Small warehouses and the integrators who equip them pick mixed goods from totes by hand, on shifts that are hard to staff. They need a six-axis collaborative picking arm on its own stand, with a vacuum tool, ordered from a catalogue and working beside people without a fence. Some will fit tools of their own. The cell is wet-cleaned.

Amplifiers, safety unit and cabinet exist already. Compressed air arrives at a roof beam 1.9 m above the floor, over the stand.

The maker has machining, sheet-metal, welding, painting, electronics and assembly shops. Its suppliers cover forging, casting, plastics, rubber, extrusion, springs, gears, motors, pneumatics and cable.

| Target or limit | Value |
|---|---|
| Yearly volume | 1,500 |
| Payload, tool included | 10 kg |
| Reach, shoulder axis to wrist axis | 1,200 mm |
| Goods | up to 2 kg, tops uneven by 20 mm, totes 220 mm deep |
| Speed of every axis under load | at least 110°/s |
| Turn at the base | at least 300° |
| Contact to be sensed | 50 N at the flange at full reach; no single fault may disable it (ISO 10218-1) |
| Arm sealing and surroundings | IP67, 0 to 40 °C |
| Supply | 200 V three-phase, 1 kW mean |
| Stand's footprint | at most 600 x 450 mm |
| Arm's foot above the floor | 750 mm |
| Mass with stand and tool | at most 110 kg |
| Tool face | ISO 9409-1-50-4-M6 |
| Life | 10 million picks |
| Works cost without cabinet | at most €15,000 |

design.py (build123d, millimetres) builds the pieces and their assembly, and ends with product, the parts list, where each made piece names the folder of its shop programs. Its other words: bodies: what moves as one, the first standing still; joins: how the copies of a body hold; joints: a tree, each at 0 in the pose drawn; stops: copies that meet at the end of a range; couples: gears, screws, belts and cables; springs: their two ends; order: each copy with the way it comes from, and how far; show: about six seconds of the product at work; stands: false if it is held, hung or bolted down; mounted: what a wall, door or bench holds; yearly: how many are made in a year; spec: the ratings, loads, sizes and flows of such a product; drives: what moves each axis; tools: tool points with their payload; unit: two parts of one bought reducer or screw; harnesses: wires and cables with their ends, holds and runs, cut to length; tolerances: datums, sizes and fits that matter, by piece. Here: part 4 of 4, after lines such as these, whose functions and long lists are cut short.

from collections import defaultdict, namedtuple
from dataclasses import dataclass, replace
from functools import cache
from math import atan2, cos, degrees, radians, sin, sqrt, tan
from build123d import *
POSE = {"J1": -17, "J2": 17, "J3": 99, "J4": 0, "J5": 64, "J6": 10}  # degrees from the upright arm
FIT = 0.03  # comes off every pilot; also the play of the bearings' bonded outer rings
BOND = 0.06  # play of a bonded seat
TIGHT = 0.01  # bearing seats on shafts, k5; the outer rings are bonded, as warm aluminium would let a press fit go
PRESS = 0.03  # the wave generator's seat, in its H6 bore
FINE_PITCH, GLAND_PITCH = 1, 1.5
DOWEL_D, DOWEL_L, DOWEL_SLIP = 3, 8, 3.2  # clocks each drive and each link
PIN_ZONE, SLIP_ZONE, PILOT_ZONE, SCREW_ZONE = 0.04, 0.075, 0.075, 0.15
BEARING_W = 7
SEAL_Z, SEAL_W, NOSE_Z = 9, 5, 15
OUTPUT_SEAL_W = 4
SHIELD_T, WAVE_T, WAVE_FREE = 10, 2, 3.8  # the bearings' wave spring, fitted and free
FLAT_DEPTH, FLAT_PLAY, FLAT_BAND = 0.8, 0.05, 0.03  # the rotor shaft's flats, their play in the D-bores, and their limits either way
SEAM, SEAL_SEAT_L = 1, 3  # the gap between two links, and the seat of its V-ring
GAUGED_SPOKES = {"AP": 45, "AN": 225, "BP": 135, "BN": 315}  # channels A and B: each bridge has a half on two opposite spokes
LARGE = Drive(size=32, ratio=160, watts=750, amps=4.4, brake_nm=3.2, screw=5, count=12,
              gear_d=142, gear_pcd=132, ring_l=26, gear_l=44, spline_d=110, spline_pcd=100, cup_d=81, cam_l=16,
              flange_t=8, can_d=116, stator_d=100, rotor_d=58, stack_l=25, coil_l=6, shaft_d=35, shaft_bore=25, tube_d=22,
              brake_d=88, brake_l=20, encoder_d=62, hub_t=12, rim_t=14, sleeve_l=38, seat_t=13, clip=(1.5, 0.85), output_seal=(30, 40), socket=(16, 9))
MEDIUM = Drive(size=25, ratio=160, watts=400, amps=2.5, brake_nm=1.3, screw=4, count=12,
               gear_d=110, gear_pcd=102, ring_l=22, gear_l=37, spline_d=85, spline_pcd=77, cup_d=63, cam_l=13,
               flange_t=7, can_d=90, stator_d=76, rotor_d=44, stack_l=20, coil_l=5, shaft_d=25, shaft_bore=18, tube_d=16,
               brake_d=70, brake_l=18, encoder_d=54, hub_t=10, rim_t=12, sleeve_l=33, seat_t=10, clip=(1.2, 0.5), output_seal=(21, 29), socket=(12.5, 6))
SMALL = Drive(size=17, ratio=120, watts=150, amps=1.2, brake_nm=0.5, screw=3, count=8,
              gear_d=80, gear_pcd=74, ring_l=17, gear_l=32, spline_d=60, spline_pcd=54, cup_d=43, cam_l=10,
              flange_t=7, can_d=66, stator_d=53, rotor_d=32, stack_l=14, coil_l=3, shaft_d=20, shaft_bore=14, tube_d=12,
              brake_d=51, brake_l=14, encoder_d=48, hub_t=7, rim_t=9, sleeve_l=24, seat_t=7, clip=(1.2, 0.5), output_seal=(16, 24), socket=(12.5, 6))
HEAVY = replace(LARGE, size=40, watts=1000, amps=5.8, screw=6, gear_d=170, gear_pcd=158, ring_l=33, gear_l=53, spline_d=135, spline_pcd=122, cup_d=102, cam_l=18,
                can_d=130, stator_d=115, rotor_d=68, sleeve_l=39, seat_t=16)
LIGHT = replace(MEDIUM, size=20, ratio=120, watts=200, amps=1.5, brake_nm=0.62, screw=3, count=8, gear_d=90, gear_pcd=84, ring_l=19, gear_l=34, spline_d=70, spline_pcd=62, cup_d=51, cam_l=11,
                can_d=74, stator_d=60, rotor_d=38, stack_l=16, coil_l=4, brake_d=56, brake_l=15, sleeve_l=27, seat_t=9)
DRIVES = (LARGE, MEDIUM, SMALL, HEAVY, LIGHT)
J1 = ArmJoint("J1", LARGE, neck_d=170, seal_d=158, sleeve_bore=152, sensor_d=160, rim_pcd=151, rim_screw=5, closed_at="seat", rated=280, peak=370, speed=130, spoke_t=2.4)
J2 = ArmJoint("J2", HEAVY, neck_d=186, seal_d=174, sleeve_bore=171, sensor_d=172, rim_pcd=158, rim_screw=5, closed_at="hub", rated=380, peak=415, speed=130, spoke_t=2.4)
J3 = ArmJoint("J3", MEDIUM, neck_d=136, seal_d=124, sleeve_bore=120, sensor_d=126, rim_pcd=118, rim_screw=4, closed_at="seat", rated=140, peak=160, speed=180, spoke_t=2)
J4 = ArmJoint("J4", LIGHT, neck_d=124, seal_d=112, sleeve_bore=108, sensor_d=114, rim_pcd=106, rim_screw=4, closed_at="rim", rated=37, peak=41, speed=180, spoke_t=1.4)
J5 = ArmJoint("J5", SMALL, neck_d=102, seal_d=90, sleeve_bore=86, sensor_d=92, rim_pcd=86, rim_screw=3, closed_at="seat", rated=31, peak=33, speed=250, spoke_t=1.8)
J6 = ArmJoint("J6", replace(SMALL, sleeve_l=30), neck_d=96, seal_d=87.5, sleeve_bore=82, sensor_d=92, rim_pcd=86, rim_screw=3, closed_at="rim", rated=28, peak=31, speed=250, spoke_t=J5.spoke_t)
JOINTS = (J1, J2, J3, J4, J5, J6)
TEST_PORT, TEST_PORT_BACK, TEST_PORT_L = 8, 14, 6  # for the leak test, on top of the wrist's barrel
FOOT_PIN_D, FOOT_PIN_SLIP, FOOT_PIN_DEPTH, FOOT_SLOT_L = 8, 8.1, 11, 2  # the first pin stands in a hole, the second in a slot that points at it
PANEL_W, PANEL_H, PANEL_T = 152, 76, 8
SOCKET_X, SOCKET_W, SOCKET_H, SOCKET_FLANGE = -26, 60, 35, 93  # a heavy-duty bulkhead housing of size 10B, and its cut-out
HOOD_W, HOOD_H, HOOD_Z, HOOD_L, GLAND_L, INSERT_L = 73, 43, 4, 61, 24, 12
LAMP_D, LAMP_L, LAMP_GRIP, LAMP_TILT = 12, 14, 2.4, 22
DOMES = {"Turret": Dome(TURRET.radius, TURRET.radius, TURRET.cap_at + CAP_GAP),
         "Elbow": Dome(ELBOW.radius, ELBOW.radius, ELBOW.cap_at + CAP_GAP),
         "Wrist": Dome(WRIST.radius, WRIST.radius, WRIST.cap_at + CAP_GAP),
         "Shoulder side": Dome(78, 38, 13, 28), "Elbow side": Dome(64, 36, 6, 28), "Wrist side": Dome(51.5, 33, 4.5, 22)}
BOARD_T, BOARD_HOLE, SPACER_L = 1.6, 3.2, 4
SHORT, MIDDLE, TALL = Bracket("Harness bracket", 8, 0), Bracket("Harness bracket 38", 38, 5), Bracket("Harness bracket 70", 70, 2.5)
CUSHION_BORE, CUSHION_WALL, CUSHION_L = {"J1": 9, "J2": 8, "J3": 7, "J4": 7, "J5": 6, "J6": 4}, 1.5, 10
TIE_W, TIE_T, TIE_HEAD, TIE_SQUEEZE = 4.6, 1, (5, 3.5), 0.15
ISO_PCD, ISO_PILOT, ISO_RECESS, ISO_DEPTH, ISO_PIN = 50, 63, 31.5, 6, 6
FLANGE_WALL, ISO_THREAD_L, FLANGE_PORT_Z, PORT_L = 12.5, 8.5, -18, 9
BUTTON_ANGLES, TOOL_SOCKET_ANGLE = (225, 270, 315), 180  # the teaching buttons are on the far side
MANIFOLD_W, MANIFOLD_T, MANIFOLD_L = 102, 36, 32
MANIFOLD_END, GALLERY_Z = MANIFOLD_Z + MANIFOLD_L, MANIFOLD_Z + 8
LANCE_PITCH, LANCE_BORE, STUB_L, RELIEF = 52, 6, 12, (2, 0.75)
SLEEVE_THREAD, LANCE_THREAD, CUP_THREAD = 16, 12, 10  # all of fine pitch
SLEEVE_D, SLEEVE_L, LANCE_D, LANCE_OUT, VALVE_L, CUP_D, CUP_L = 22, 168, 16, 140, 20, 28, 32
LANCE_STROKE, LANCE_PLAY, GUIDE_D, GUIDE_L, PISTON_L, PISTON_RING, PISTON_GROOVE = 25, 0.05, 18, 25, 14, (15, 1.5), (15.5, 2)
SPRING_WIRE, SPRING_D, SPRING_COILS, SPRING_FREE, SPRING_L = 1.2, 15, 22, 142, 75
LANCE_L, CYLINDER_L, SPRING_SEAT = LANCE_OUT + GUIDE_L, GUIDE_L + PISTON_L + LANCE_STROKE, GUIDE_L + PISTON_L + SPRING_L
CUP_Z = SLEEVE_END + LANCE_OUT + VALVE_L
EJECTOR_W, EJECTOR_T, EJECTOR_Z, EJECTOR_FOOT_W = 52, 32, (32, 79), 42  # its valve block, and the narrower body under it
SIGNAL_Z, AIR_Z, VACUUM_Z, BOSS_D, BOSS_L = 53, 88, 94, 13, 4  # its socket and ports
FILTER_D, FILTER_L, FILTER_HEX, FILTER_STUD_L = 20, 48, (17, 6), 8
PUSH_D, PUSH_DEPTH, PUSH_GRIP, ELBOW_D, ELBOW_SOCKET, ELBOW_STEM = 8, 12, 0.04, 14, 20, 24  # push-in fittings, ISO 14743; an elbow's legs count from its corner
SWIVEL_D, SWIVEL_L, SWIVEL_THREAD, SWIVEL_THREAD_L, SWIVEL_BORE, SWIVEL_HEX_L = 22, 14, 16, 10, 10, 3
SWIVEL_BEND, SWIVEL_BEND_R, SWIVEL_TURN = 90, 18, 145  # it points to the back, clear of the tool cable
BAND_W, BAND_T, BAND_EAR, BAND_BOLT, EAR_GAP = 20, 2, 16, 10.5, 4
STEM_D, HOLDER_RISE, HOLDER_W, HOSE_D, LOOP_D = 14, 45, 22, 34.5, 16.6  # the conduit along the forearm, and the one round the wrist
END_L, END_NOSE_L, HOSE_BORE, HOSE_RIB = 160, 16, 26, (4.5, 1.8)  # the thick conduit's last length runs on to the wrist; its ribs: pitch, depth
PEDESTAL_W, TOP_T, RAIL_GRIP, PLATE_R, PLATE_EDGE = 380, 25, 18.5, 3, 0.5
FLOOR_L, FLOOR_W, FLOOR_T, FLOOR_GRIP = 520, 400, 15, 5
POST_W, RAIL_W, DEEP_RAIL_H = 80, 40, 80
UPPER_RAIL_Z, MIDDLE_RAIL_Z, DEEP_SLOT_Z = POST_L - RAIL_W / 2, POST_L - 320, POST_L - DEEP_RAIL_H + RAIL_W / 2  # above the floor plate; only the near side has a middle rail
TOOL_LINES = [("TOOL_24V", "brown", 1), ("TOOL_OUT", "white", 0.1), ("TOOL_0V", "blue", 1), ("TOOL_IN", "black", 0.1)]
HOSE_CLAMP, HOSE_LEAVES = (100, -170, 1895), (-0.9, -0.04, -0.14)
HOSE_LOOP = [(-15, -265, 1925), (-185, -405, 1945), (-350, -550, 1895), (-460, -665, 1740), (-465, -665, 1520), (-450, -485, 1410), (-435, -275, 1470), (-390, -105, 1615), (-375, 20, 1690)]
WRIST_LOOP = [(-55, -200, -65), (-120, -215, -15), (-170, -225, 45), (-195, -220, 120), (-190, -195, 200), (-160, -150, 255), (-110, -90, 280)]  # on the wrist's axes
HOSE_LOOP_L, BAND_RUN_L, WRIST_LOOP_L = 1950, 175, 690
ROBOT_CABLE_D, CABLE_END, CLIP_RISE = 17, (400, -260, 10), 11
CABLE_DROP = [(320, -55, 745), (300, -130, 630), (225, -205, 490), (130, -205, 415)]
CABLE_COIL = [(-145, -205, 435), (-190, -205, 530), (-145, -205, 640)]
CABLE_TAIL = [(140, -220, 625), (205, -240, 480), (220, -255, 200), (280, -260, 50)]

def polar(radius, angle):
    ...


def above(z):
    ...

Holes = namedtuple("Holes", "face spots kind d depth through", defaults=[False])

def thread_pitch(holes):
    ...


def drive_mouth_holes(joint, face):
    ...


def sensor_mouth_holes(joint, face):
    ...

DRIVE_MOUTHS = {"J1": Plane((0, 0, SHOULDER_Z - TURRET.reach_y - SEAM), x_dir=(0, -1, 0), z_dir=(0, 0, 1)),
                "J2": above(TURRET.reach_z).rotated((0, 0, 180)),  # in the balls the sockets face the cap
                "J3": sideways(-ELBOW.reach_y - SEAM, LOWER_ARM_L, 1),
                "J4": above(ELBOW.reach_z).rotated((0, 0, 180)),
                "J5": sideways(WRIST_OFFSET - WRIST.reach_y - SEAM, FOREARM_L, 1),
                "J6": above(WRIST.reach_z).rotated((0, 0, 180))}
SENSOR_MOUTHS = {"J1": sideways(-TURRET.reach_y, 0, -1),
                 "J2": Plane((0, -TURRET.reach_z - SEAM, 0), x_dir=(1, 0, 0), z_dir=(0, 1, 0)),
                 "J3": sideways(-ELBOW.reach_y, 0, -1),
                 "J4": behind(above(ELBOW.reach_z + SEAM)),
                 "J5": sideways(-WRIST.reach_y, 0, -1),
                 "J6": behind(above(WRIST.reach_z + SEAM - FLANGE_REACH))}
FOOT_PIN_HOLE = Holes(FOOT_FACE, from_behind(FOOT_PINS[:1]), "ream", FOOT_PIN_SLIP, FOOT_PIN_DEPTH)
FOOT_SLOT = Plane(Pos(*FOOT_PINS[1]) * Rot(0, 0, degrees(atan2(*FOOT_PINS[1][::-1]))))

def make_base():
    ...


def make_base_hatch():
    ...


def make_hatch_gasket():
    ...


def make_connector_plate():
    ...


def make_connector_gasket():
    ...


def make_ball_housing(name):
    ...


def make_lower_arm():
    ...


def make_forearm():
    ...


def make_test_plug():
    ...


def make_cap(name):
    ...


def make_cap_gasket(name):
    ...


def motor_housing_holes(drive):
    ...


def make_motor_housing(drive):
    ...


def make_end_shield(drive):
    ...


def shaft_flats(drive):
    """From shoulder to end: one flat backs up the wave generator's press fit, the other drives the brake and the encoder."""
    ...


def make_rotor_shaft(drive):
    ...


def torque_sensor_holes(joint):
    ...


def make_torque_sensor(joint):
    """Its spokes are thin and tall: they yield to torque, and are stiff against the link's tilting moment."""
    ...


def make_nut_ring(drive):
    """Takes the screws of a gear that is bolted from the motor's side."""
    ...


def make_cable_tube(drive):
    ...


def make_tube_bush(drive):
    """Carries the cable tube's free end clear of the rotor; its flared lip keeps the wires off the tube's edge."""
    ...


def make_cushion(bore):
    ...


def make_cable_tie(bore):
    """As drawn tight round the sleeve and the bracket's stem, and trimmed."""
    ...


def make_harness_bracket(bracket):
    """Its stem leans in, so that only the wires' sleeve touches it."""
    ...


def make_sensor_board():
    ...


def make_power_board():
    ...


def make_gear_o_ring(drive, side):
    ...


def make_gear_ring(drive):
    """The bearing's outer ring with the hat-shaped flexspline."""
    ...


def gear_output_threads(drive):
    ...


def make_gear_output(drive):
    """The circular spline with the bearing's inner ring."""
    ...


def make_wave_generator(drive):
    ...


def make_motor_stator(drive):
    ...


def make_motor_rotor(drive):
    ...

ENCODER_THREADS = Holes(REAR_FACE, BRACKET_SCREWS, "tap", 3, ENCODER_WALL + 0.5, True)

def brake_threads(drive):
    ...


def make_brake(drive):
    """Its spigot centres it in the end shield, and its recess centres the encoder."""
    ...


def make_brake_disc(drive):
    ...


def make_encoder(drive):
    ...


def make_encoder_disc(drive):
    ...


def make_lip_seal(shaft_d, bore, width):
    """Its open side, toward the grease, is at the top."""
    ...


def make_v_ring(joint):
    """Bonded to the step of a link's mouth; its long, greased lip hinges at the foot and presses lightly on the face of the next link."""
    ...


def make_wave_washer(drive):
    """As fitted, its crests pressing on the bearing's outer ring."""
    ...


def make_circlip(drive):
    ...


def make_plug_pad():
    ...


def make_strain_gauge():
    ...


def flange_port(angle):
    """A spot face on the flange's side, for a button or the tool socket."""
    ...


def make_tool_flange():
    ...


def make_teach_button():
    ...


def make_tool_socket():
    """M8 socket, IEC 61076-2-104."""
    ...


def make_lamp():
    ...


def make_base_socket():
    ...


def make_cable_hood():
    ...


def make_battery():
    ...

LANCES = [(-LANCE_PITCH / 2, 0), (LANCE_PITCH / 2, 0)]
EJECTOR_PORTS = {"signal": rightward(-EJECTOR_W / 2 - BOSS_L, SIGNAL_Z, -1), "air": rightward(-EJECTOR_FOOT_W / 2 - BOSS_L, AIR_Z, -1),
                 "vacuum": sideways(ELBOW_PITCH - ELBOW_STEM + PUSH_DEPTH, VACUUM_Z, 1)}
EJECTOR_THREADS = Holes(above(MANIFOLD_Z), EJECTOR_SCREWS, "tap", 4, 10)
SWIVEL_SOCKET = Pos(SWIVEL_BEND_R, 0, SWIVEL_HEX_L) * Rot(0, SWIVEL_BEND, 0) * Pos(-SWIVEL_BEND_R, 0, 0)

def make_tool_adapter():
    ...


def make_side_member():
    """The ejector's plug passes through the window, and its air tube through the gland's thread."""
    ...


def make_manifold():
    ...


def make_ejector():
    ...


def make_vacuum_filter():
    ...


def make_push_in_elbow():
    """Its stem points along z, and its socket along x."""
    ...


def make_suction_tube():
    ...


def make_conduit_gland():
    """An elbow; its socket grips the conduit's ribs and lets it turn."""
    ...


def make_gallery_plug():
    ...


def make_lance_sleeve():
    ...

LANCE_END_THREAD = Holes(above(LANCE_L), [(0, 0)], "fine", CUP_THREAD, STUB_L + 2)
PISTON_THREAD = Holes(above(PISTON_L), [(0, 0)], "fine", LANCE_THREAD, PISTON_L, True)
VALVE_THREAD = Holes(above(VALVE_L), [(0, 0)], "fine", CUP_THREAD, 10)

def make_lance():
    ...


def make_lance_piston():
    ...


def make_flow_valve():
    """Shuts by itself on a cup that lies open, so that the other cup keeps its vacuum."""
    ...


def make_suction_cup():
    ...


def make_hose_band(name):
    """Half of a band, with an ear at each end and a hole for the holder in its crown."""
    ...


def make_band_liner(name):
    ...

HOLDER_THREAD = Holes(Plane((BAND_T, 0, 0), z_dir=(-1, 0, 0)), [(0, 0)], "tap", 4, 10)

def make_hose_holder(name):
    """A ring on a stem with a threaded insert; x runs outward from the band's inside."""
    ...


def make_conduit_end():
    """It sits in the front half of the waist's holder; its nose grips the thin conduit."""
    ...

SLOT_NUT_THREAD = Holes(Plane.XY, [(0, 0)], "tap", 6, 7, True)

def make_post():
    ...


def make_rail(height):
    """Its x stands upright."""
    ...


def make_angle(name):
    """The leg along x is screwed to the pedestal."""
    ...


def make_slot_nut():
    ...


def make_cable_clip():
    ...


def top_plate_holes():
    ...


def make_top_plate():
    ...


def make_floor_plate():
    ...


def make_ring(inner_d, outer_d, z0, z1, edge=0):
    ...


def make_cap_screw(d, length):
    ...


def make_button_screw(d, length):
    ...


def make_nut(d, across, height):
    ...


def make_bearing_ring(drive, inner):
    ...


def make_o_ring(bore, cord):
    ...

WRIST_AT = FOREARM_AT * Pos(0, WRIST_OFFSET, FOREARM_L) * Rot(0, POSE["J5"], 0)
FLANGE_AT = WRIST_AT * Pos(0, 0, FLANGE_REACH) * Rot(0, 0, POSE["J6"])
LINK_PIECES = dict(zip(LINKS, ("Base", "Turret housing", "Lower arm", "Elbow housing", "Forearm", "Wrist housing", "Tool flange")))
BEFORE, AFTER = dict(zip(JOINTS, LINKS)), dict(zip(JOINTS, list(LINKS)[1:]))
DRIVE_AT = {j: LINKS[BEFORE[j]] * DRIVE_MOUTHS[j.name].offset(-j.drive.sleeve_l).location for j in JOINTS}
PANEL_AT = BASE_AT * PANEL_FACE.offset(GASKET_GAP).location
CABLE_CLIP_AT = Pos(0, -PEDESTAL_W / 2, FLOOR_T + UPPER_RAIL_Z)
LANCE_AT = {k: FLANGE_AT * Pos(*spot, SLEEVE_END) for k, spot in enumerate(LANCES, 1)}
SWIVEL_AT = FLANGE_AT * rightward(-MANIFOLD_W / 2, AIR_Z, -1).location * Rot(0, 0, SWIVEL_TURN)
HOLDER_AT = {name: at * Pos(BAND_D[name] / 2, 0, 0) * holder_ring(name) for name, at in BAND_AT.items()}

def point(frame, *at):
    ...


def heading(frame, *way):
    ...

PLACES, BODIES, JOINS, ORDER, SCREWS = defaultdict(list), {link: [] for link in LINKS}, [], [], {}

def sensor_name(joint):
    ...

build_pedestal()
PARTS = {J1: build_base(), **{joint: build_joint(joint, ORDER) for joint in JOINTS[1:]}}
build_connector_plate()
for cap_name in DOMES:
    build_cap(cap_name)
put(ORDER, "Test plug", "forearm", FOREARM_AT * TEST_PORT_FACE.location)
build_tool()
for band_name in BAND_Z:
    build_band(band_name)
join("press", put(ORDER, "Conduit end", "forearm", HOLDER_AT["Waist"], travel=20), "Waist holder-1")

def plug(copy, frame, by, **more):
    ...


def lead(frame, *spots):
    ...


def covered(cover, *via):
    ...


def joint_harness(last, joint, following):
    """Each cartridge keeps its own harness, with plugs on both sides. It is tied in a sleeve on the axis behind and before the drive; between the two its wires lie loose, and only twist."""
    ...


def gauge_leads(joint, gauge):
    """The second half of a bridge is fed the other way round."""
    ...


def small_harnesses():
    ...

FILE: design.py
def outside_harnesses():
    air, signal = (FLANGE_AT * EJECTOR_PORTS[name].location for name in ("air", "signal"))
    holders = {name: {"by": f"{name} holder-1", "at": point(at), "along": heading(at)} for name, at in HOLDER_AT.items()}
    holders["Tool"] = {"by": "Conduit gland-1", "at": point(SWIVEL_AT * SWIVEL_SOCKET, 0, 0, SWIVEL_L / 2), "along": heading(SWIVEL_AT * SWIVEL_SOCKET)}
    holders["Reducer"] = {"by": "Conduit end-1", "at": point(HOLDER_AT["Waist"], 0, 0, END_L - END_NOSE_L / 2), "along": heading(HOLDER_AT["Waist"])}
    inside_gland = round(SWIVEL_L / 2 + SWIVEL_BEND_R * radians(SWIVEL_BEND) + SWIVEL_HEX_L + (MANIFOLD_W - EJECTOR_FOOT_W) / 2 - BOSS_L + 0.5)
    rails = {"upper rail": {"by": "Cable clip-1", "at": point(CABLE_CLIP_AT, 0, -CLIP_RISE, 0), "along": [1, 0, 0]},
             "lower rail": {"tie": "Rail-5", "at": [-20, -(PEDESTAL_W + ROBOT_CABLE_D + 1) / 2, FLOOR_T + MIDDLE_RAIL_Z - 10], "along": [1, 0, 0]}}
    return [{"name": "Tool hose",  # from the cell's air supply
             "ends": {"frame": {"by": "open", "at": HOSE_CLAMP, "out": HOSE_LEAVES}, "ejector": plug("Vacuum ejector-1", air, "fitting")},
             "holds": holders,
             "runs": [covered("conduit 26", "frame", HOSE_LOOP_L, *HOSE_LOOP, "Root", BAND_RUN_L, "Waist"),
                      covered("conduit 12", "Waist", END_L - END_NOSE_L / 2, "Reducer", WRIST_LOOP_L, *lead(WRIST_AT, *WRIST_LOOP), "Tool"), ["Tool", inside_gland, "ejector"]],
             "cables": [{"kind": "black PU hose 6x4", "d": 6, "from": "frame", "to": "ejector"}]},
            {"name": "Tool cable",
             "ends": {"flange": plug("Tool socket-1", FLANGE_AT * flange_port(TOOL_SOCKET_ANGLE).offset(3).location, "M8 4"), "valve": plug("Vacuum ejector-1", signal, "M8 4")},
             "runs": [["flange", 170, "valve"]],
             "cables": [{"kind": "4x0.25 cable", "d": 4.7, "from": "flange", "to": "valve",
                         "cores": [[net, str(pin), str(pin), colour, amps] for pin, (net, colour, amps) in enumerate(TOOL_LINES, 1)]}]},
            {"name": "Robot cable",  # to the cabinet; its spare length hangs in a loop on the pedestal
             "ends": {"hood": plug("Base socket-1", PANEL_AT * Pos(SOCKET_X, 0, PANEL_T + HOOD_Z + HOOD_L + GLAND_L), "heavy-duty 50", drawn="Cable hood-1", amps=10),
                      "cabinet": {"by": "open", "at": CABLE_END, "out": [-1, 0, 0]}},
             "holds": rails,
             "runs": [["hood", 745, *CABLE_DROP, "lower rail", 540, *CABLE_COIL, "upper rail", 930, *CABLE_TAIL, "cabinet"]],
             "cables": [{"kind": "screened hybrid robot cable", "d": ROBOT_CABLE_D, "from": "hood", "to": "cabinet", "amps": HEAVY.amps}]}]


HARNESSES = [*map(joint_harness, (None, *JOINTS), JOINTS, (*JOINTS[1:], None)), *(gauge_leads(joint, gauge) for joint in JOINTS for gauge in GAUGED_SPOKES),
             *small_harnesses(), *outside_harnesses()]


# ================================================================ bill of materials
def made(name, material, finish):
    return {name: {"folder": name.lower().replace(" ", "_").replace("-", "_"), "material": material, "finish": finish}}


def bought(name, what, material, finish, grams, **more):
    return {name: {"bought": what, "material": material, "finish": finish, "grams": grams, **more}}


def tapped(*patterns):
    return [{"male": False, "d": h.d, "pitch": thread_pitch(h), "from": point(h.face.location, x, y, 0), "to": point(h.face.location, x, y, -h.depth)}
            for h in patterns for x, y in h.spots]


def stud(d, length, pitch=FINE_PITCH):
    return [{"male": True, "d": d, "pitch": pitch, "from": [0, 0, 0], "to": [0, 0, -length]}]


CAST = "aluminium A356"  # the links are heat treated to T6 between casting and machining
WROUGHT, PROFILE, STAINLESS, TEMPERED = "aluminium 6061-T6", "aluminium 6063-T6", "stainless steel 304", "alloy steel 42CrMo4"
RUBBER, SPONGE = "rubber NBR", "foam"  # the foam is closed-cell EPDM
CONNECTOR = "heavy-duty connector size 10B, modular: 24 pins 250 V 10 A, 25 pins 50 V 4 A and earth, IP67, with flange gasket and locking hood"
WHITE, BLUE = "#e9eaee paint", "#2c3f9c plastic"
UNIT_GRAMS = {40: dict(ring=2500, output=2150, cam=750, stator=1500, rotor=460, brake=720, disc=45, encoder=70),
              32: dict(ring=1450, output=1250, cam=400, stator=1150, rotor=300, brake=720, disc=45, encoder=70),
              25: dict(ring=680, output=570, cam=200, stator=540, rotor=140, brake=390, disc=28, encoder=55),
              20: dict(ring=390, output=320, cam=100, stator=260, rotor=62, brake=190, disc=12, encoder=55),
              17: dict(ring=300, output=250, cam=80, stator=180, rotor=42, brake=150, disc=10, encoder=40)}


def drive_pieces(drive):
    n, grams, d, outer = drive.size, UNIT_GRAMS[drive.size], drive.shaft_d, drive.bearing_d
    gear = f"strain wave reducer size {n}, ratio {drive.ratio}, hollow hat type with sealed crossed roller bearing and face O-rings (SHG-{n}-{drive.ratio})"
    motor = f"frameless AC servo motor 200 V {drive.watts} W, {drive.stator_d} mm"
    brake = f"spring-applied hollow brake 24 V, {drive.brake_nm} N m"
    encoder = f"hollow multi-turn absolute encoder 20 bit, 4.5 to 5.5 V, RS-485 with selectable termination, bore {drive.end_d}"
    bearing = {20: "BEARING 6804", 25: "BEARING 6805", 35: "deep groove ball bearing 6807, 35x47x7"}[d]
    pieces = {**made(f"Motor housing {n}", WROUGHT, "aluminium"), **made(f"End shield {n}", WROUGHT, "aluminium"),
              **made(f"Rotor shaft {n}", TEMPERED, "blackened steel"), **made(f"Cable tube {n}", STAINLESS, "stainless steel"),
              **made(f"Nut ring {n}", "structural steel S355", "blackened steel"), **made(f"Tube bush {n}", "acetal (POM)", "white plastic"),
              **bought(f"Gear ring {n}", gear, "steel", "steel", grams["ring"]),
              **bought(f"Gear output {n}", gear, "steel", "steel", grams["output"], threads=tapped(gear_output_threads(drive))),
              **bought(f"Wave generator {n}", gear, "steel", "steel", grams["cam"]),
              **bought(f"Motor stator {n}", motor, "steel", "copper", grams["stator"]), **bought(f"Motor rotor {n}", motor, "steel", "steel", grams["rotor"]),
              **bought(f"Brake {n}", brake, "steel", "blackened steel", grams["brake"], threads=tapped(brake_threads(drive))),
              **bought(f"Brake disc {n}", brake, "steel", "steel", grams["disc"]),
              **bought(f"Encoder {n}", encoder, "aluminium", "black paint", grams["encoder"], threads=tapped(ENCODER_THREADS)),
              **bought(f"Encoder disc {n}", encoder, "steel", "steel", 15),
              **bought(f"Bearing inner ring {n}", bearing, "steel", "steel", round(0.35 * d)), **bought(f"Bearing outer ring {n}", bearing, "steel", "steel", round(0.55 * d)),
              **bought(f"Wave washer {n}", f"wave spring washer for a {outer} mm bearing, {WAVE_FREE} mm free, about 100 N at {WAVE_T} mm", "spring steel", "steel", 1, flexible=True),
              **bought(f"Shaft seal {n}", f"rotary shaft lip seal {d}x{outer}x{SEAL_W}, NBR", RUBBER, "black rubber", 5),
              **bought(f"Output seal {n}", "rotary shaft lip seal {}x{}x{}, NBR".format(*drive.output_seal, OUTPUT_SEAL_W), RUBBER, "black rubber", 3),
              **{f"{side} O-ring {n}": {"bought": f"ORING {bore}x{drive.cord}", "material": RUBBER} for side, bore in drive.o_rings.items()},
              **bought(f"Circlip {n}", f"retaining clip DIN 471 {drive.end_d}x{drive.clip[0]}", "spring steel", "blackened steel", round(d / 16, 1), flexible=True)}
    return {name: piece for name, piece in pieces.items() if name in PLACES}


PIECES = {**made("Tool flange", "aluminium 7075-T6", "aluminium"),
          **made("Base hatch", STAINLESS, "stainless steel"), **made("Connector plate", STAINLESS, "stainless steel"),
          **made("Hatch gasket", RUBBER, "black rubber"), **made("Connector gasket", RUBBER, "black rubber"),
          **made("Sensor board", "FR4", "green"), **made("Power board", "FR4", "green"),
          **made("Tool adapter", WROUGHT, "black anodised aluminium"), **made("Manifold", WROUGHT, "aluminium"), **made("Side member", WROUGHT, "aluminium"),
          **made("Lance sleeve", WROUGHT, "aluminium"), **made("Lance", WROUGHT, "aluminium"),
          **made("Lance piston", "brass C360", "brass"), **made("Lance spring", "spring steel", "steel"),
          **made("Root band", STAINLESS, "stainless steel"), **made("Waist band", STAINLESS, "stainless steel"),
          **made("Post", PROFILE, "aluminium"), **made("Rail", PROFILE, "aluminium"), **made("Deep rail", PROFILE, "aluminium"),
          **made("Ledge", PROFILE, "aluminium"), **made("Upright", PROFILE, "aluminium"), **made("Top plate", WROUGHT, "aluminium"), **made("Floor plate", WROUGHT, "aluminium"),
          **bought("Strain gauge", "half-bridge foil strain gauge, two grids of 1000 ohm in line, with leads", "polyimide", "#c8862a plastic", 0.02),
          **bought("Plug pad", "self-adhesive foam cable mount with hook-and-loop strap", SPONGE, "black rubber", 1),
          **bought("Board spacer", f"spacer sleeve 3.2x6x{SPACER_L}", "brass", "brass", 0.7),
          **bought("Backup battery", "lithium encoder backup battery 3.6 V 1.2 Ah, 1/2 AA in holder, with protection diode", "PA6", "black plastic", 16),
          **bought("Base socket", CONNECTOR, "zinc", "grey paint", 140),
          **bought("Cable hood", CONNECTOR, "zinc", "grey paint", 230),
          **bought("Mode lamp", "LED indicator lamp 5 V 15 mA, M12, IP67", "PC", "white plastic", 4, threads=stud(LAMP_D, LAMP_L)),
          **bought("Lamp nut", "panel nut M12x1", "PA6", "black plastic", 1, threads=tapped(Holes(above(3), [(0, 0)], "fine", LAMP_D, 3))),
          **bought("Teach button", "sealed push button M8x1, 24 V 50 mA, IP67", "PA6", "dark grey plastic", 3, threads=stud(8, PORT_L)),
          **bought("Tool socket", "M8 panel socket, 4 pins, 24 V 3 A, IP67", "brass", "chrome", 6, threads=stud(8, PORT_L)),
          **bought("Vacuum ejector", "compact vacuum ejector with normally open valve 24 V 2 W, vacuum switch and silencer", "PA6-GF30", "white plastic", 210, threads=tapped(EJECTOR_THREADS)),
          **bought("Vacuum filter", f"in-line vacuum filter, M10x1 to {PUSH_D} mm push-in", "aluminium", "aluminium", 22, threads=stud(CUP_THREAD, FILTER_STUD_L)),
          **bought("Push-in elbow", f"push-in elbow for {PUSH_D} mm tube, with plug-in stem", "PBT-GF30", "grey plastic", 6),
          **bought("Suction tube", f"polyamide air tube {PUSH_D}x{LANCE_BORE}, cut to length", "PA6", "white plastic", 2),
          **bought("Gallery plug", "sealing screw plug M10x1", STAINLESS, "stainless steel", 12, threads=stud(CUP_THREAD, 8)),
          **bought("Test plug", "sealing screw plug M8x1 with hexagon socket", STAINLESS, "blackened steel", 4, threads=stud(TEST_PORT, TEST_PORT_L)),
          **bought("Lance bush", f"PTFE-lined plain bush ISO 3547 {LANCE_D}x{GUIDE_D}x{GUIDE_L}", "bronze", "bronze", 10),
          **bought("Flow valve", "vacuum check valve M10x1 for an uncovered cup, self-resetting", "aluminium", "aluminium", 9, threads=stud(CUP_THREAD, 8) + tapped(VALVE_THREAD)),
          "Piston O-ring": {"bought": "ORING {}x{}".format(*PISTON_RING), "material": RUBBER},
          **bought("Suction cup", f"bellows suction cup {CUP_D} mm with M10x1 fitting", "silicone", "#7d9a62 rubber", 14, threads=stud(CUP_THREAD, 8)),
          **bought("Root liner", "self-adhesive foam strip 20 x 4", SPONGE, "black rubber", 0.9),
          **bought("Waist liner", "self-adhesive foam strip 20 x 4, short", SPONGE, "black rubber", 0.7),
          **bought("Band spacer", f"spacer sleeve 4.3x8x{EAR_GAP}", STAINLESS, "stainless steel", 1.1),
          **bought("Cable clip", f"self-adhesive cable clip for {ROBOT_CABLE_D} mm", "PA6", "black plastic", 2),
          **bought("Slot nut", "T-slot nut M6 for 8 mm slots", "steel", "zinc steel", 10, threads=tapped(SLOT_NUT_THREAD)),
          **bought("Root holder", f"conduit holder for {HOSE_D} mm corrugated hose, angled", "PA6", "black plastic", 18, threads=tapped(HOLDER_THREAD)),
          **bought("Waist holder", f"conduit holder for {HOSE_D} mm corrugated hose, straight", "PA6", "black plastic", 18, threads=tapped(HOLDER_THREAD)),
          **bought("Conduit end", f"corrugated conduit {HOSE_D} mm, cut to {END_L}, with reducing end sleeve for {LOOP_D} mm", "PA6", "black plastic", 30),
          **bought("Conduit gland", f"swivel elbow gland {SWIVEL_BEND} degrees, M16x1.5, for {LOOP_D} mm corrugated conduit", "PA6", "black plastic", 8, threads=stud(SWIVEL_THREAD, SWIVEL_THREAD_L, GLAND_PITCH)),
          "Band nut": {"bought": "ISO4032 M4"}, "Foot washer": {"bought": "ISO7089 M12"},
          "Dowel": {"bought": f"ISO2338 {DOWEL_D}x{DOWEL_L}"}, "Tool dowel": {"bought": "ISO2338 6x12"}, "Foot dowel": {"bought": "ISO2338 8x20"},
          **{name: {"bought": standard} for name, standard in SCREWS.items()}}
for link_piece in list(LINK_PIECES.values())[:-1]:
    PIECES |= made(link_piece, CAST, WHITE)
for cap_name in DOMES:
    PIECES |= made(cap_name + " cap", "PC-ABS V0", BLUE) | made(cap_name + " gasket", SPONGE, "black rubber")
for each in (SHORT, MIDDLE, TALL):
    PIECES |= made(each.name, "steel DC01", "zinc steel")
for each in sorted(set(CUSHION_BORE.values())):
    PIECES |= bought(f"Wire sleeve {each}", f"silicone cable sleeve {each}x{each + 2 * CUSHION_WALL:g}, {CUSHION_L} long", "silicone", "grey rubber", 0.5)
    PIECES |= bought(f"Cable tie {each}", f"cable tie 120x{TIE_W}, heat-stabilised polyamide", "PA6", "black plastic", 0.4, flexible=True)
for each in DRIVES:
    PIECES |= drive_pieces(each)
for each in JOINTS:
    PIECES |= made(sensor_name(each), TEMPERED, "nickel") | made(f"V-ring {each.name}", RUBBER, "dark grey rubber")
PIECES["Manifold"]["threads"] = tapped(Holes(above(MANIFOLD_END), LANCES, "fine", SLEEVE_THREAD, STUB_L + 2))
PIECES["Lance sleeve"]["threads"] = stud(SLEEVE_THREAD, STUB_L)
PIECES["Lance"]["threads"] = stud(LANCE_THREAD, STUB_L) + tapped(LANCE_END_THREAD)
PIECES["Lance piston"]["threads"] = tapped(PISTON_THREAD)


def held(face, z, d, size, position=0.03):
    """A round fit on the axis of a face; a link's datum bore has no position."""
    return {"at": point(face.location, 0, 0, z), "d": d, "size": size, **({"position": position} if position else {}), "ra": 0.8}


def level(face, z, radius, place=0.05):
    """A flat face that sets a seam or a spring's room."""
    return {"at": point(face.location, *polar(radius, 5), z), "place": place}


def located(patterns, dowel_zone):
    """Size and position of the dowel holes among the patterns, and the position of their bolt circles."""
    def each(holes, **limits):
        return [{"at": point(holes.face.location, x, y, -holes.depth / 2), "d": holes.d, **limits} for x, y in holes.spots]

    return [*(hole for h in patterns if h.kind == "ream" for hole in each(h, size="H7", position=dowel_zone)),
            *(hole for h in patterns if h.kind in ("drill", "tap") and len(h.spots) >= SMALL.count for hole in each(h, position=SCREW_ZONE))]


def tolerances():
    fits, seats = defaultdict(list), {}
    for joint in JOINTS:
        drive, inlet, outlet = joint.drive, SENSOR_MOUTHS[joint.name], DRIVE_MOUTHS[joint.name]
        before, after, sensor = LINK_PIECES[BEFORE[joint]], LINK_PIECES[AFTER[joint]], sensor_name(joint)
        band = 0.06 if joint is J3 else 0.05  # J3's seat lies 700 mm from its link's datum
        fits[before] += [held(outlet, -drive.sleeve_l - 3, drive.can_d, "H7", PILOT_ZONE), level(outlet, -drive.sleeve_l, drive.can_d / 2 + 2, band), level(outlet, -SEAL_SEAT_L, joint.neck_d / 2 - 2, band)]
        fits[after] += [held(inlet, 3 - drive.skirt_l, joint.sensor_d, "H7", None), {**level(inlet, 0, joint.neck_d / 2 - 1, 0.06), "ra": 0.8}]
        fits[before] += [held(outlet, -SEAL_SEAT_L / 2, joint.seal_d, "js9", 2 * band), *located(drive_mouth_holes(joint, outlet), SLIP_ZONE)]
        fits[after] += located(sensor_mouth_holes(joint, inlet), SLIP_ZONE)
        seats.setdefault(before, lead(outlet.location, (drive.can_d / 2 + 2, 0, -drive.sleeve_l), (drive.can_d / 2, 0, -drive.sleeve_l - 3)))
        seats[after] = lead(inlet.location, (joint.opening_r + 1, 0, -drive.skirt_l), (joint.sensor_d / 2, 0, 3 - drive.skirt_l))
        fits[sensor] = [held(Plane.XY, drive.output_z - 1, drive.hub_pilot - FIT, "js6"), held(Plane.XY, drive.hub_z, joint.sensor_d - FIT, "js6"),
                        held(Plane.XY, drive.output_z, drive.output_seal[1], "H8"), level(Plane.XY, drive.link_z, joint.rim_r + 1),
                        {**level(Plane.XY, drive.output_z, drive.o_rings["Hub"] / 2), "ra": 0.8}, *located(torque_sensor_holes(joint), PIN_ZONE)]
        seats[sensor] = [[drive.hub_pilot / 2 + 1, 0, drive.output_z], [(drive.hub_pilot - FIT) / 2, 0, drive.output_z - 1]]
    for drive in DRIVES:
        housing, shield, shaft = (f"{name} {drive.size}" for name in ("Motor housing", "End shield", "Rotor shaft"))
        fits[housing] = [held(Plane.XY, -3, drive.can_d - FIT, "js6"), held(Plane.XY, 3, drive.bearing_d + FIT, "JS6"), held(Plane.XY, drive.flange_t + 1, drive.spigot_d - FIT, "js6"),
                         held(Plane.XY, 3 - drive.can_l, drive.stator_d, "H7"), held(Plane.XY, SEAL_Z + 3, drive.bearing_d, "H8", 0.05), *located(motor_housing_holes(drive), PIN_ZONE),
                         {**level(Plane.XY, drive.flange_t, drive.spigot_d / 2 + 2), "ra": 0.8}, level(Plane.XY, BEARING_W, drive.bearing_d / 2 - 1), level(Plane.XY, -drive.can_l, drive.stator_d / 2 + 2)]
        seats[housing] = [[drive.can_d / 2 + 2, 0, 0], [(drive.can_d - FIT) / 2, 0, -3]]
        fits[shield] = [held(Plane.XY, 1 - drive.can_l, drive.stator_d - FIT, "js6"), held(Plane.XY, drive.rear_bearing_z + 3, drive.bearing_d + FIT, "JS6"),
                        held(Plane.XY, drive.shield_z + 1, drive.brake_pilot + FIT, "JS7"), level(Plane.XY, drive.rear_bearing_z - WAVE_T, drive.bearing_d / 2 - 1)]
        seats[shield] = [[0, drive.stator_d / 2 + 2, -drive.can_l], [0, (drive.stator_d - FIT) / 2, 1 - drive.can_l]]
        fits[shaft] = [*(held(Plane.XY, z + 3, drive.shaft_d + TIGHT, "js5", 0.01) for z in (0, drive.rear_bearing_z)),
                       held(Plane.XY, drive.cam_z + 3, drive.end_d + PRESS, "js5", 0.01), {**held(Plane.XY, drive.output_z, drive.output_seal[0], "h8"), "ra": 0.4},
                       held(Plane.XY, drive.brake_z, drive.end_d - FIT, "js6", 0.02), held(Plane.XY, drive.stack_z - 3, drive.rotor_bore - BOND, "js7"),
                       *({"at": [0, drive.end_d / 2 - FLAT_DEPTH, (shoulder + end) / 2], "place": FLAT_BAND} for shoulder, end in shaft_flats(drive))]
        seats[shaft] = [[(drive.shaft_d + TIGHT) / 2, 0, 3], [drive.shaft_d / 2 + 1, 0, 0]]
    fits["Base"] += [*located([FOOT_PIN_HOLE], SCREW_ZONE), *({"at": point(FOOT_SLOT.location, 0, side * FOOT_PIN_SLIP / 2, FOOT_PIN_DEPTH / 2), "place": 0.04} for side in (-1, 1))]
    fits["Top plate"] = located(top_plate_holes(), SCREW_ZONE)
    fits["Lance sleeve"] = [held(Plane.XY, SLEEVE_L - GUIDE_L, GUIDE_D, "H7", 0.1)]
    pin = Plane((ISO_PCD / 2, 0, 0))
    fits["Tool flange"] += [held(Plane.XY, -3, ISO_RECESS, "H7"), held(Plane.XY, -3, ISO_PILOT - FIT, "js7"), held(pin, -3, ISO_PIN, "H7", 0.02)]
    fits["Tool adapter"] = [held(Plane.XY, -3, ISO_RECESS - FIT, "js7"), held(pin, 3, ISO_PIN, "H7", 0.02)]
    return {name: {"general": "ISO 2768-mK", "features": features, **({"datums": seats[name]} if name in seats else {})} for name, features in fits.items()}


def hinge(name, joint, moves, **more):
    return {"name": name, "type": "hinge", "on": BEFORE[joint], "moves": moves, "at": point(DRIVE_AT[joint]), "axis": heading(DRIVE_AT[joint]), **more}


def travel(joint):
    """A full turn, counted from the upright arm; that of J3 ends 5 degrees past the folded arm. J2's axis points to the arm's right."""
    drawn = -POSE[joint.name] if joint is J2 else POSE[joint.name]
    low, high = (-175, 185) if joint is J3 else (-180, 180)
    return [low - drawn, high - drawn]


def copies(name, piece):
    return [place * piece for place in PLACES[name]]


if __name__ == "__main__":
    assembly = Compound(children=[
        *copies("Base", make_base()),  # Base
        *copies("Turret housing", make_ball_housing("Turret")),  # Turret housing
        *copies("Lower arm", make_lower_arm()),  # Lower arm
        *copies("Elbow housing", make_ball_housing("Elbow")),  # Elbow housing
        *copies("Forearm", make_forearm()),  # Forearm
        *copies("Wrist housing", make_ball_housing("Wrist")),  # Wrist housing
        *copies("Tool flange", make_tool_flange()),  # Tool flange
        *copies("Base hatch", make_base_hatch()),  # Base hatch
        *copies("Cable tube 17", make_cable_tube(SMALL)),  # Cable tube 17
        *copies("Cable tube 20", make_cable_tube(LIGHT)),  # Cable tube 20
        *copies("Cable tube 25", make_cable_tube(MEDIUM)),  # Cable tube 25
        *copies("Cable tube 32", make_cable_tube(LARGE)),  # Cable tube 32
        *copies("Cable tube 40", make_cable_tube(HEAVY)),  # Cable tube 40

        *copies("Connector gasket", make_connector_gasket()),  # Connector gasket
        *copies("Connector plate", make_connector_plate()),  # Connector plate
        *copies("Deep rail", make_rail(DEEP_RAIL_H)),  # Deep rail
        *copies("Elbow cap", make_cap("Elbow")),  # Elbow cap
        *copies("Elbow gasket", make_cap_gasket("Elbow")),  # Elbow gasket
        *copies("Elbow side cap", make_cap("Elbow side")),  # Elbow side cap
        *copies("Elbow side gasket", make_cap_gasket("Elbow side")),  # Elbow side gasket
        *copies("End shield 17", make_end_shield(SMALL)),  # End shield 17
        *copies("End shield 20", make_end_shield(LIGHT)),  # End shield 20
        *copies("End shield 25", make_end_shield(MEDIUM)),  # End shield 25
        *copies("End shield 32", make_end_shield(LARGE)),  # End shield 32
        *copies("End shield 40", make_end_shield(HEAVY)),  # End shield 40
        *copies("Floor plate", make_floor_plate()),  # Floor plate
        *copies("Harness bracket", make_harness_bracket(SHORT)),  # Harness bracket
        *copies("Harness bracket 38", make_harness_bracket(MIDDLE)),  # Harness bracket 38
        *copies("Harness bracket 70", make_harness_bracket(TALL)),  # Harness bracket 70
        *copies("Hatch gasket", make_hatch_gasket()),  # Hatch gasket
        *copies("Lance", make_lance()),  # Lance
        *copies("Lance piston", make_lance_piston()),  # Lance piston
        *copies("Lance sleeve", make_lance_sleeve()),  # Lance sleeve
        *copies("Lance spring", make_ring(SPRING_D - 2 * SPRING_WIRE, SPRING_D, 0, SPRING_L)),  # Lance spring
        *copies("Ledge", make_angle("Ledge")),  # Ledge
        *copies("Manifold", make_manifold()),  # Manifold
        *copies("Motor housing 17", make_motor_housing(SMALL)),  # Motor housing 17
        *copies("Motor housing 20", make_motor_housing(LIGHT)),  # Motor housing 20
        *copies("Motor housing 25", make_motor_housing(MEDIUM)),  # Motor housing 25
        *copies("Motor housing 32", make_motor_housing(LARGE)),  # Motor housing 32
        *copies("Motor housing 40", make_motor_housing(HEAVY)),  # Motor housing 40
        *copies("Nut ring 17", make_nut_ring(SMALL)),  # Nut ring 17
        *copies("Nut ring 25", make_nut_ring(MEDIUM)),  # Nut ring 25
        *copies("Nut ring 32", make_nut_ring(LARGE)),  # Nut ring 32
        *copies("Post", make_post()),  # Post
        *copies("Power board", make_power_board()),  # Power board
        *copies("Rail", make_rail(RAIL_W)),  # Rail
        *copies("Root band", make_hose_band("Root")),  # Root band
        *copies("Rotor shaft 17", make_rotor_shaft(SMALL)),  # Rotor shaft 17
        *copies("Rotor shaft 20", make_rotor_shaft(LIGHT)),  # Rotor shaft 20
        *copies("Rotor shaft 25", make_rotor_shaft(MEDIUM)),  # Rotor shaft 25
        *copies("Rotor shaft 32", make_rotor_shaft(LARGE)),  # Rotor shaft 32
        *copies("Rotor shaft 40", make_rotor_shaft(HEAVY)),  # Rotor shaft 40
        *copies("Sensor board", make_sensor_board()),  # Sensor board
        *copies("Shoulder side cap", make_cap("Shoulder side")),  # Shoulder side cap
        *copies("Shoulder side gasket", make_cap_gasket("Shoulder side")),  # Shoulder side gasket
        *copies("Side member", make_side_member()),  # Side member
        *copies("Tool adapter", make_tool_adapter()),  # Tool adapter
        *copies("Top plate", make_top_plate()),  # Top plate
        *copies("Torque sensor J1", make_torque_sensor(J1)),  # Torque sensor J1
        *copies("Torque sensor J2", make_torque_sensor(J2)),  # Torque sensor J2
        *copies("Torque sensor J3", make_torque_sensor(J3)),  # Torque sensor J3
        *copies("Torque sensor J4", make_torque_sensor(J4)),  # Torque sensor J4
        *copies("Torque sensor J5 J6", make_torque_sensor(J5)),  # Torque sensor J5 J6
        *copies("Tube bush 17", make_tube_bush(SMALL)),  # Tube bush 17
        *copies("Tube bush 25", make_tube_bush(MEDIUM)),  # Tube bush 25
        *copies("Tube bush 32", make_tube_bush(LARGE)),  # Tube bush 32
        *copies("Turret cap", make_cap("Turret")),  # Turret cap
        *copies("Turret gasket", make_cap_gasket("Turret")),  # Turret gasket
        *copies("Upright", make_angle("Upright")),  # Upright
        *copies("V-ring J1", make_v_ring(J1)),  # V-ring J1
        *copies("V-ring J2", make_v_ring(J2)),  # V-ring J2
        *copies("V-ring J3", make_v_ring(J3)),  # V-ring J3
        *copies("V-ring J4", make_v_ring(J4)),  # V-ring J4
        *copies("V-ring J5", make_v_ring(J5)),  # V-ring J5
        *copies("V-ring J6", make_v_ring(J6)),  # V-ring J6
        *copies("Waist band", make_hose_band("Waist")),  # Waist band
        *copies("Wrist cap", make_cap("Wrist")),  # Wrist cap
        *copies("Wrist gasket", make_cap_gasket("Wrist")),  # Wrist gasket
        *copies("Wrist side cap", make_cap("Wrist side")),  # Wrist side cap
        *copies("Wrist side gasket", make_cap_gasket("Wrist side")),  # Wrist side gasket
        *copies("Backup battery", make_battery()),  # Backup battery
        *copies("Band nut", make_nut(4, 7, 3.2)),  # Band nut
        *copies("Band spacer", make_ring(4.3, 8, 0, EAR_GAP)),  # Band spacer
        *copies("Base socket", make_base_socket()),  # Base socket
        *copies("Bearing inner ring 17", make_bearing_ring(SMALL, inner=True)),  # Bearing inner ring 17
        *copies("Bearing inner ring 25", make_bearing_ring(MEDIUM, inner=True)),  # Bearing inner ring 25
        *copies("Bearing inner ring 32", make_bearing_ring(LARGE, inner=True)),  # Bearing inner ring 32
        *copies("Bearing outer ring 17", make_bearing_ring(SMALL, inner=False)),  # Bearing outer ring 17
        *copies("Bearing outer ring 25", make_bearing_ring(MEDIUM, inner=False)),  # Bearing outer ring 25
        *copies("Bearing outer ring 32", make_bearing_ring(LARGE, inner=False)),  # Bearing outer ring 32
        *copies("Board spacer", make_ring(BOARD_HOLE, 6, 0, SPACER_L)),  # Board spacer
        *copies("Brake 17", make_brake(SMALL)),  # Brake 17
        *copies("Brake 20", make_brake(LIGHT)),  # Brake 20
        *copies("Brake 25", make_brake(MEDIUM)),  # Brake 25
        *copies("Brake 32", make_brake(LARGE)),  # Brake 32
        *copies("Brake disc 17", make_brake_disc(SMALL)),  # Brake disc 17
        *copies("Brake disc 20", make_brake_disc(LIGHT)),  # Brake disc 20
        *copies("Brake disc 25", make_brake_disc(MEDIUM)),  # Brake disc 25
        *copies("Brake disc 32", make_brake_disc(LARGE)),  # Brake disc 32
        *copies("Cable clip", make_cable_clip()),  # Cable clip
        *copies("Cable hood", make_cable_hood()),  # Cable hood
        *copies("Cable tie 4", make_cable_tie(4)),  # Cable tie 4
        *copies("Cable tie 6", make_cable_tie(6)),  # Cable tie 6
        *copies("Cable tie 7", make_cable_tie(7)),  # Cable tie 7
        *copies("Cable tie 8", make_cable_tie(8)),  # Cable tie 8
        *copies("Cable tie 9", make_cable_tie(9)),  # Cable tie 9
        *copies("Circlip 17", make_circlip(SMALL)),  # Circlip 17
        *copies("Circlip 25", make_circlip(MEDIUM)),  # Circlip 25
        *copies("Circlip 32", make_circlip(LARGE)),  # Circlip 32
        *copies("Conduit end", make_conduit_end()),  # Conduit end
        *copies("Conduit gland", make_conduit_gland()),  # Conduit gland
        *copies("Dowel", make_ring(0, DOWEL_D, 0, DOWEL_L, 0.3)),  # Dowel
        *copies("Encoder 17", make_encoder(SMALL)),  # Encoder 17
        *copies("Encoder 25", make_encoder(MEDIUM)),  # Encoder 25
        *copies("Encoder 32", make_encoder(LARGE)),  # Encoder 32
        *copies("Encoder disc 17", make_encoder_disc(SMALL)),  # Encoder disc 17
        *copies("Encoder disc 25", make_encoder_disc(MEDIUM)),  # Encoder disc 25
        *copies("Encoder disc 32", make_encoder_disc(LARGE)),  # Encoder disc 32
        *copies("Flow valve", make_flow_valve()),  # Flow valve
        *copies("Foot dowel", make_ring(0, FOOT_PIN_D, 0, 20, 0.8)),  # Foot dowel
        *copies("Foot washer", make_ring(13, 24, 0, 2.5)),  # Foot washer
        *copies("Gallery plug", make_gallery_plug()),  # Gallery plug
        *copies("Gear output 17", make_gear_output(SMALL)),  # Gear output 17
        *copies("Gear output 20", make_gear_output(LIGHT)),  # Gear output 20
        *copies("Gear output 25", make_gear_output(MEDIUM)),  # Gear output 25
        *copies("Gear output 32", make_gear_output(LARGE)),  # Gear output 32
        *copies("Gear output 40", make_gear_output(HEAVY)),  # Gear output 40
        *copies("Gear ring 17", make_gear_ring(SMALL)),  # Gear ring 17
        *copies("Gear ring 20", make_gear_ring(LIGHT)),  # Gear ring 20
        *copies("Gear ring 25", make_gear_ring(MEDIUM)),  # Gear ring 25
        *copies("Gear ring 32", make_gear_ring(LARGE)),  # Gear ring 32
        *copies("Gear ring 40", make_gear_ring(HEAVY)),  # Gear ring 40
        *copies("Housing O-ring 17", make_gear_o_ring(SMALL, "Housing")),  # Housing O-ring 17
        *copies("Housing O-ring 20", make_gear_o_ring(LIGHT, "Housing")),  # Housing O-ring 20
        *copies("Housing O-ring 25", make_gear_o_ring(MEDIUM, "Housing")),  # Housing O-ring 25
        *copies("Housing O-ring 32", make_gear_o_ring(LARGE, "Housing")),  # Housing O-ring 32
        *copies("Housing O-ring 40", make_gear_o_ring(HEAVY, "Housing")),  # Housing O-ring 40
        *copies("Hub O-ring 17", make_gear_o_ring(SMALL, "Hub")),  # Hub O-ring 17
        *copies("Hub O-ring 20", make_gear_o_ring(LIGHT, "Hub")),  # Hub O-ring 20
        *copies("Hub O-ring 25", make_gear_o_ring(MEDIUM, "Hub")),  # Hub O-ring 25
        *copies("Hub O-ring 32", make_gear_o_ring(LARGE, "Hub")),  # Hub O-ring 32
        *copies("Hub O-ring 40", make_gear_o_ring(HEAVY, "Hub")),  # Hub O-ring 40
        *copies("Lamp nut", make_nut(LAMP_D, 15, 3)),  # Lamp nut
        *copies("Lance bush", make_ring(LANCE_D, GUIDE_D + 0.05, 0, GUIDE_L, 0.2)),  # Lance bush
        *copies("Mode lamp", make_lamp()),  # Mode lamp
        *copies("Motor rotor 17", make_motor_rotor(SMALL)),  # Motor rotor 17
        *copies("Motor rotor 20", make_motor_rotor(LIGHT)),  # Motor rotor 20
        *copies("Motor rotor 25", make_motor_rotor(MEDIUM)),  # Motor rotor 25
        *copies("Motor rotor 32", make_motor_rotor(LARGE)),  # Motor rotor 32
        *copies("Motor rotor 40", make_motor_rotor(HEAVY)),  # Motor rotor 40
        *copies("Motor stator 17", make_motor_stator(SMALL)),  # Motor stator 17
        *copies("Motor stator 20", make_motor_stator(LIGHT)),  # Motor stator 20
        *copies("Motor stator 25", make_motor_stator(MEDIUM)),  # Motor stator 25
        *copies("Motor stator 32", make_motor_stator(LARGE)),  # Motor stator 32
        *copies("Motor stator 40", make_motor_stator(HEAVY)),  # Motor stator 40
        *copies("Output seal 17", make_lip_seal(*SMALL.output_seal, OUTPUT_SEAL_W)),  # Output seal 17
        *copies("Output seal 25", make_lip_seal(*MEDIUM.output_seal, OUTPUT_SEAL_W)),  # Output seal 25
        *copies("Output seal 32", make_lip_seal(*LARGE.output_seal, OUTPUT_SEAL_W)),  # Output seal 32
        *copies("Piston O-ring", make_o_ring(*PISTON_RING)),  # Piston O-ring
        *copies("Plug pad", make_plug_pad()),  # Plug pad
        *copies("Push-in elbow", make_push_in_elbow()),  # Push-in elbow
        *copies("Root holder", make_hose_holder("Root")),  # Root holder
        *copies("Root liner", make_band_liner("Root")),  # Root liner
        *copies("Shaft seal 17", make_lip_seal(SMALL.shaft_d, SMALL.bearing_d, SEAL_W)),  # Shaft seal 17
        *copies("Shaft seal 25", make_lip_seal(MEDIUM.shaft_d, MEDIUM.bearing_d, SEAL_W)),  # Shaft seal 25
        *copies("Shaft seal 32", make_lip_seal(LARGE.shaft_d, LARGE.bearing_d, SEAL_W)),  # Shaft seal 32
        *copies("Slot nut", make_slot_nut()),  # Slot nut
        *copies("Strain gauge", make_strain_gauge()),  # Strain gauge
        *copies("Suction cup", make_suction_cup()),  # Suction cup
        *copies("Suction tube", make_suction_tube()),  # Suction tube
        *copies("Teach button", make_teach_button()),  # Teach button
        *copies("Test plug", make_test_plug()),  # Test plug
        *copies("Tool dowel", make_ring(0, ISO_PIN, 0, 12, 0.6)),  # Tool dowel
        *copies("Tool socket", make_tool_socket()),  # Tool socket
        *copies("Vacuum ejector", make_ejector()),  # Vacuum ejector
        *copies("Vacuum filter", make_vacuum_filter()),  # Vacuum filter
        *copies("Waist holder", make_hose_holder("Waist")),  # Waist holder
        *copies("Waist liner", make_band_liner("Waist")),  # Waist liner
        *copies("Wave generator 17", make_wave_generator(SMALL)),  # Wave generator 17
        *copies("Wave generator 20", make_wave_generator(LIGHT)),  # Wave generator 20
        *copies("Wave generator 25", make_wave_generator(MEDIUM)),  # Wave generator 25
        *copies("Wave generator 32", make_wave_generator(LARGE)),  # Wave generator 32
        *copies("Wave generator 40", make_wave_generator(HEAVY)),  # Wave generator 40
        *copies("Wave washer 17", make_wave_washer(SMALL)),  # Wave washer 17
        *copies("Wave washer 25", make_wave_washer(MEDIUM)),  # Wave washer 25
        *copies("Wave washer 32", make_wave_washer(LARGE)),  # Wave washer 32
        *copies("Wire sleeve 4", make_cushion(4)),  # Wire sleeve 4
        *copies("Wire sleeve 6", make_cushion(6)),  # Wire sleeve 6
        *copies("Wire sleeve 7", make_cushion(7)),  # Wire sleeve 7
        *copies("Wire sleeve 8", make_cushion(8)),  # Wire sleeve 8
        *copies("Wire sleeve 9", make_cushion(9)),  # Wire sleeve 9
        *copies("Button screw M4x10, thread lock", make_button_screw(4, 10)),  # Button screw M4x10, thread lock
        *copies("Button screw M4x16, thread lock", make_button_screw(4, 16)),  # Button screw M4x16, thread lock
        *copies("Button screw M8x20, thread lock", make_button_screw(8, 20)),  # Button screw M8x20, thread lock
        *copies("Button screw M8x40, thread lock", make_button_screw(8, 40)),  # Button screw M8x40, thread lock
        *copies("Cover screw M3x10, nylon patch", make_cap_screw(3, 10)),  # Cover screw M3x10, nylon patch
        *copies("Earth screw M3x6", make_cap_screw(3, 6)),  # Earth screw M3x6
        *copies("Earth screw M4x6", make_cap_screw(4, 6)),  # Earth screw M4x6
        *copies("Earth screw M4x8", make_cap_screw(4, 8)),  # Earth screw M4x8
        *copies("Screw M12x40, thread lock", make_cap_screw(12, 40)),  # Screw M12x40, thread lock
        *copies("Screw M3x10, thread lock", make_cap_screw(3, 10)),  # Screw M3x10, thread lock
        *copies("Screw M3x12, thread lock", make_cap_screw(3, 12)),  # Screw M3x12, thread lock
        *copies("Screw M3x16, thread lock", make_cap_screw(3, 16)),  # Screw M3x16, thread lock
        *copies("Screw M3x30, thread lock", make_cap_screw(3, 30)),  # Screw M3x30, thread lock
        *copies("Screw M3x35, thread lock", make_cap_screw(3, 35)),  # Screw M3x35, thread lock
        *copies("Screw M3x40, thread lock", make_cap_screw(3, 40)),  # Screw M3x40, thread lock
        *copies("Screw M3x6, thread lock", make_cap_screw(3, 6)),  # Screw M3x6, thread lock
        *copies("Screw M4x12, thread lock", make_cap_screw(4, 12)),  # Screw M4x12, thread lock
        *copies("Screw M4x16, thread lock", make_cap_screw(4, 16)),  # Screw M4x16, thread lock
        *copies("Screw M4x20, thread lock", make_cap_screw(4, 20)),  # Screw M4x20, thread lock
        *copies("Screw M4x40, thread lock", make_cap_screw(4, 40)),  # Screw M4x40, thread lock
        *copies("Screw M4x45, thread lock", make_cap_screw(4, 45)),  # Screw M4x45, thread lock
        *copies("Screw M4x8, thread lock", make_cap_screw(4, 8)),  # Screw M4x8, thread lock
        *copies("Screw M5x20, thread lock", make_cap_screw(5, 20)),  # Screw M5x20, thread lock
        *copies("Screw M5x25, thread lock", make_cap_screw(5, 25)),  # Screw M5x25, thread lock
        *copies("Screw M5x40, thread lock", make_cap_screw(5, 40)),  # Screw M5x40, thread lock
        *copies("Screw M5x55, thread lock", make_cap_screw(5, 55)),  # Screw M5x55, thread lock
        *copies("Screw M6x16, thread lock", make_cap_screw(6, 16)),  # Screw M6x16, thread lock
        *copies("Screw M6x25, thread lock", make_cap_screw(6, 25)),  # Screw M6x25, thread lock
        *copies("Screw M6x30, thread lock", make_cap_screw(6, 30)),  # Screw M6x30, thread lock
        *copies("Screw M6x55, thread lock", make_cap_screw(6, 55)),  # Screw M6x55, thread lock
    ])

product = {
    "name": "Six-axis collaborative picking arm",
    "yearly": 1500,
    "pieces": PIECES,
    "bodies": BODIES,
    "joins": JOINS,
    "joints": [*(hinge(j.name, j, AFTER[j], range=travel(j)) for j in JOINTS), *(hinge(j.name + " rotor", j, j.name + " rotor") for j in JOINTS),
               *({"name": f"lance {k}", "type": "slide", "on": "flange", "moves": f"lance {k}", "at": point(at), "axis": heading(at, 0, 0, -1), "range": [0, LANCE_STROKE]} for k, at in LANCE_AT.items())],
    "stops": [{"joint": f"lance {k}", "at": end, "between": [f"Lance piston-{k}", f"{stop}-{k}"]} for k in LANCE_AT for end, stop in ((0, "Lance bush"), (LANCE_STROKE, "Lance sleeve"))],
    "springs": [{"copy": f"Lance spring-{k}", "from": ["flange", point(at, 0, 0, -SPRING_SEAT)], "to": [f"lance {k}", point(at, 0, 0, SPRING_L - SPRING_SEAT)]} for k, at in LANCE_AT.items()],
    # The flexspline stands still and the circular spline is the output: the rotor turns ratio + 1 times, the same way round.
    "couples": [{"follows": j.name + " rotor", "drive": j.name, "ratio": j.drive.ratio + 1, "between": [PARTS[j]["Wave generator"], PARTS[j]["Gear output"]], "unit": True} for j in JOINTS],
    "drives": [{"joint": j.name, "by": [PARTS[j]["Motor stator"], PARTS[j]["Motor rotor"]], "rated": j.rated, "peak": j.peak, "speed": j.speed, "brake": True} for j in JOINTS],
    "tools": [{"on": "Tool flange-1", "at": point(FLANGE_AT), "payload_kg": 10}],
    "harnesses": HARNESSES,
    "order": ORDER,
    "tolerances": tolerances(),
    "show": [{"move": {"J1": 25, "J2": -14, "J3": 4, "J5": -18, "lance 1": 20, "lance 2": 10}, "seconds": 1.2},
             {"move": {"J1": 25, "J2": 8, "J3": -12, "J5": 20, "lance 1": 0, "lance 2": 0}, "seconds": 1},
             {"move": {"J1": -10, "J2": 10, "J3": -18, "J4": 40, "J5": 0, "J6": -90}, "seconds": 1},
             {"move": {"J1": -50, "J2": -12, "J3": -6, "J4": 0, "J5": -6, "J6": -180}, "seconds": 1.4},
             {"move": {"J1": 0, "J2": 0, "J3": 0, "J5": 0, "J6": 0}, "seconds": 1.4}],
    "stands": False,
    "mounted": ["Floor plate-1"],
    "spec": {"grams": 98000, "volts": 200, "watts": 1000, "ip": 67, "celsius": [0, 40], "mates": [["Tool flange-1", f"PCD {ISO_PCD}"]],
             "flows": [{"of": "air", "bar": 0.85, "in": point(FLANGE_AT, *spot, CUP_Z + 4), "out": point(FLANGE_AT * EJECTOR_PORTS["air"].location, 0, 0, -3), "bore": 5} for spot in LANCES]},
}
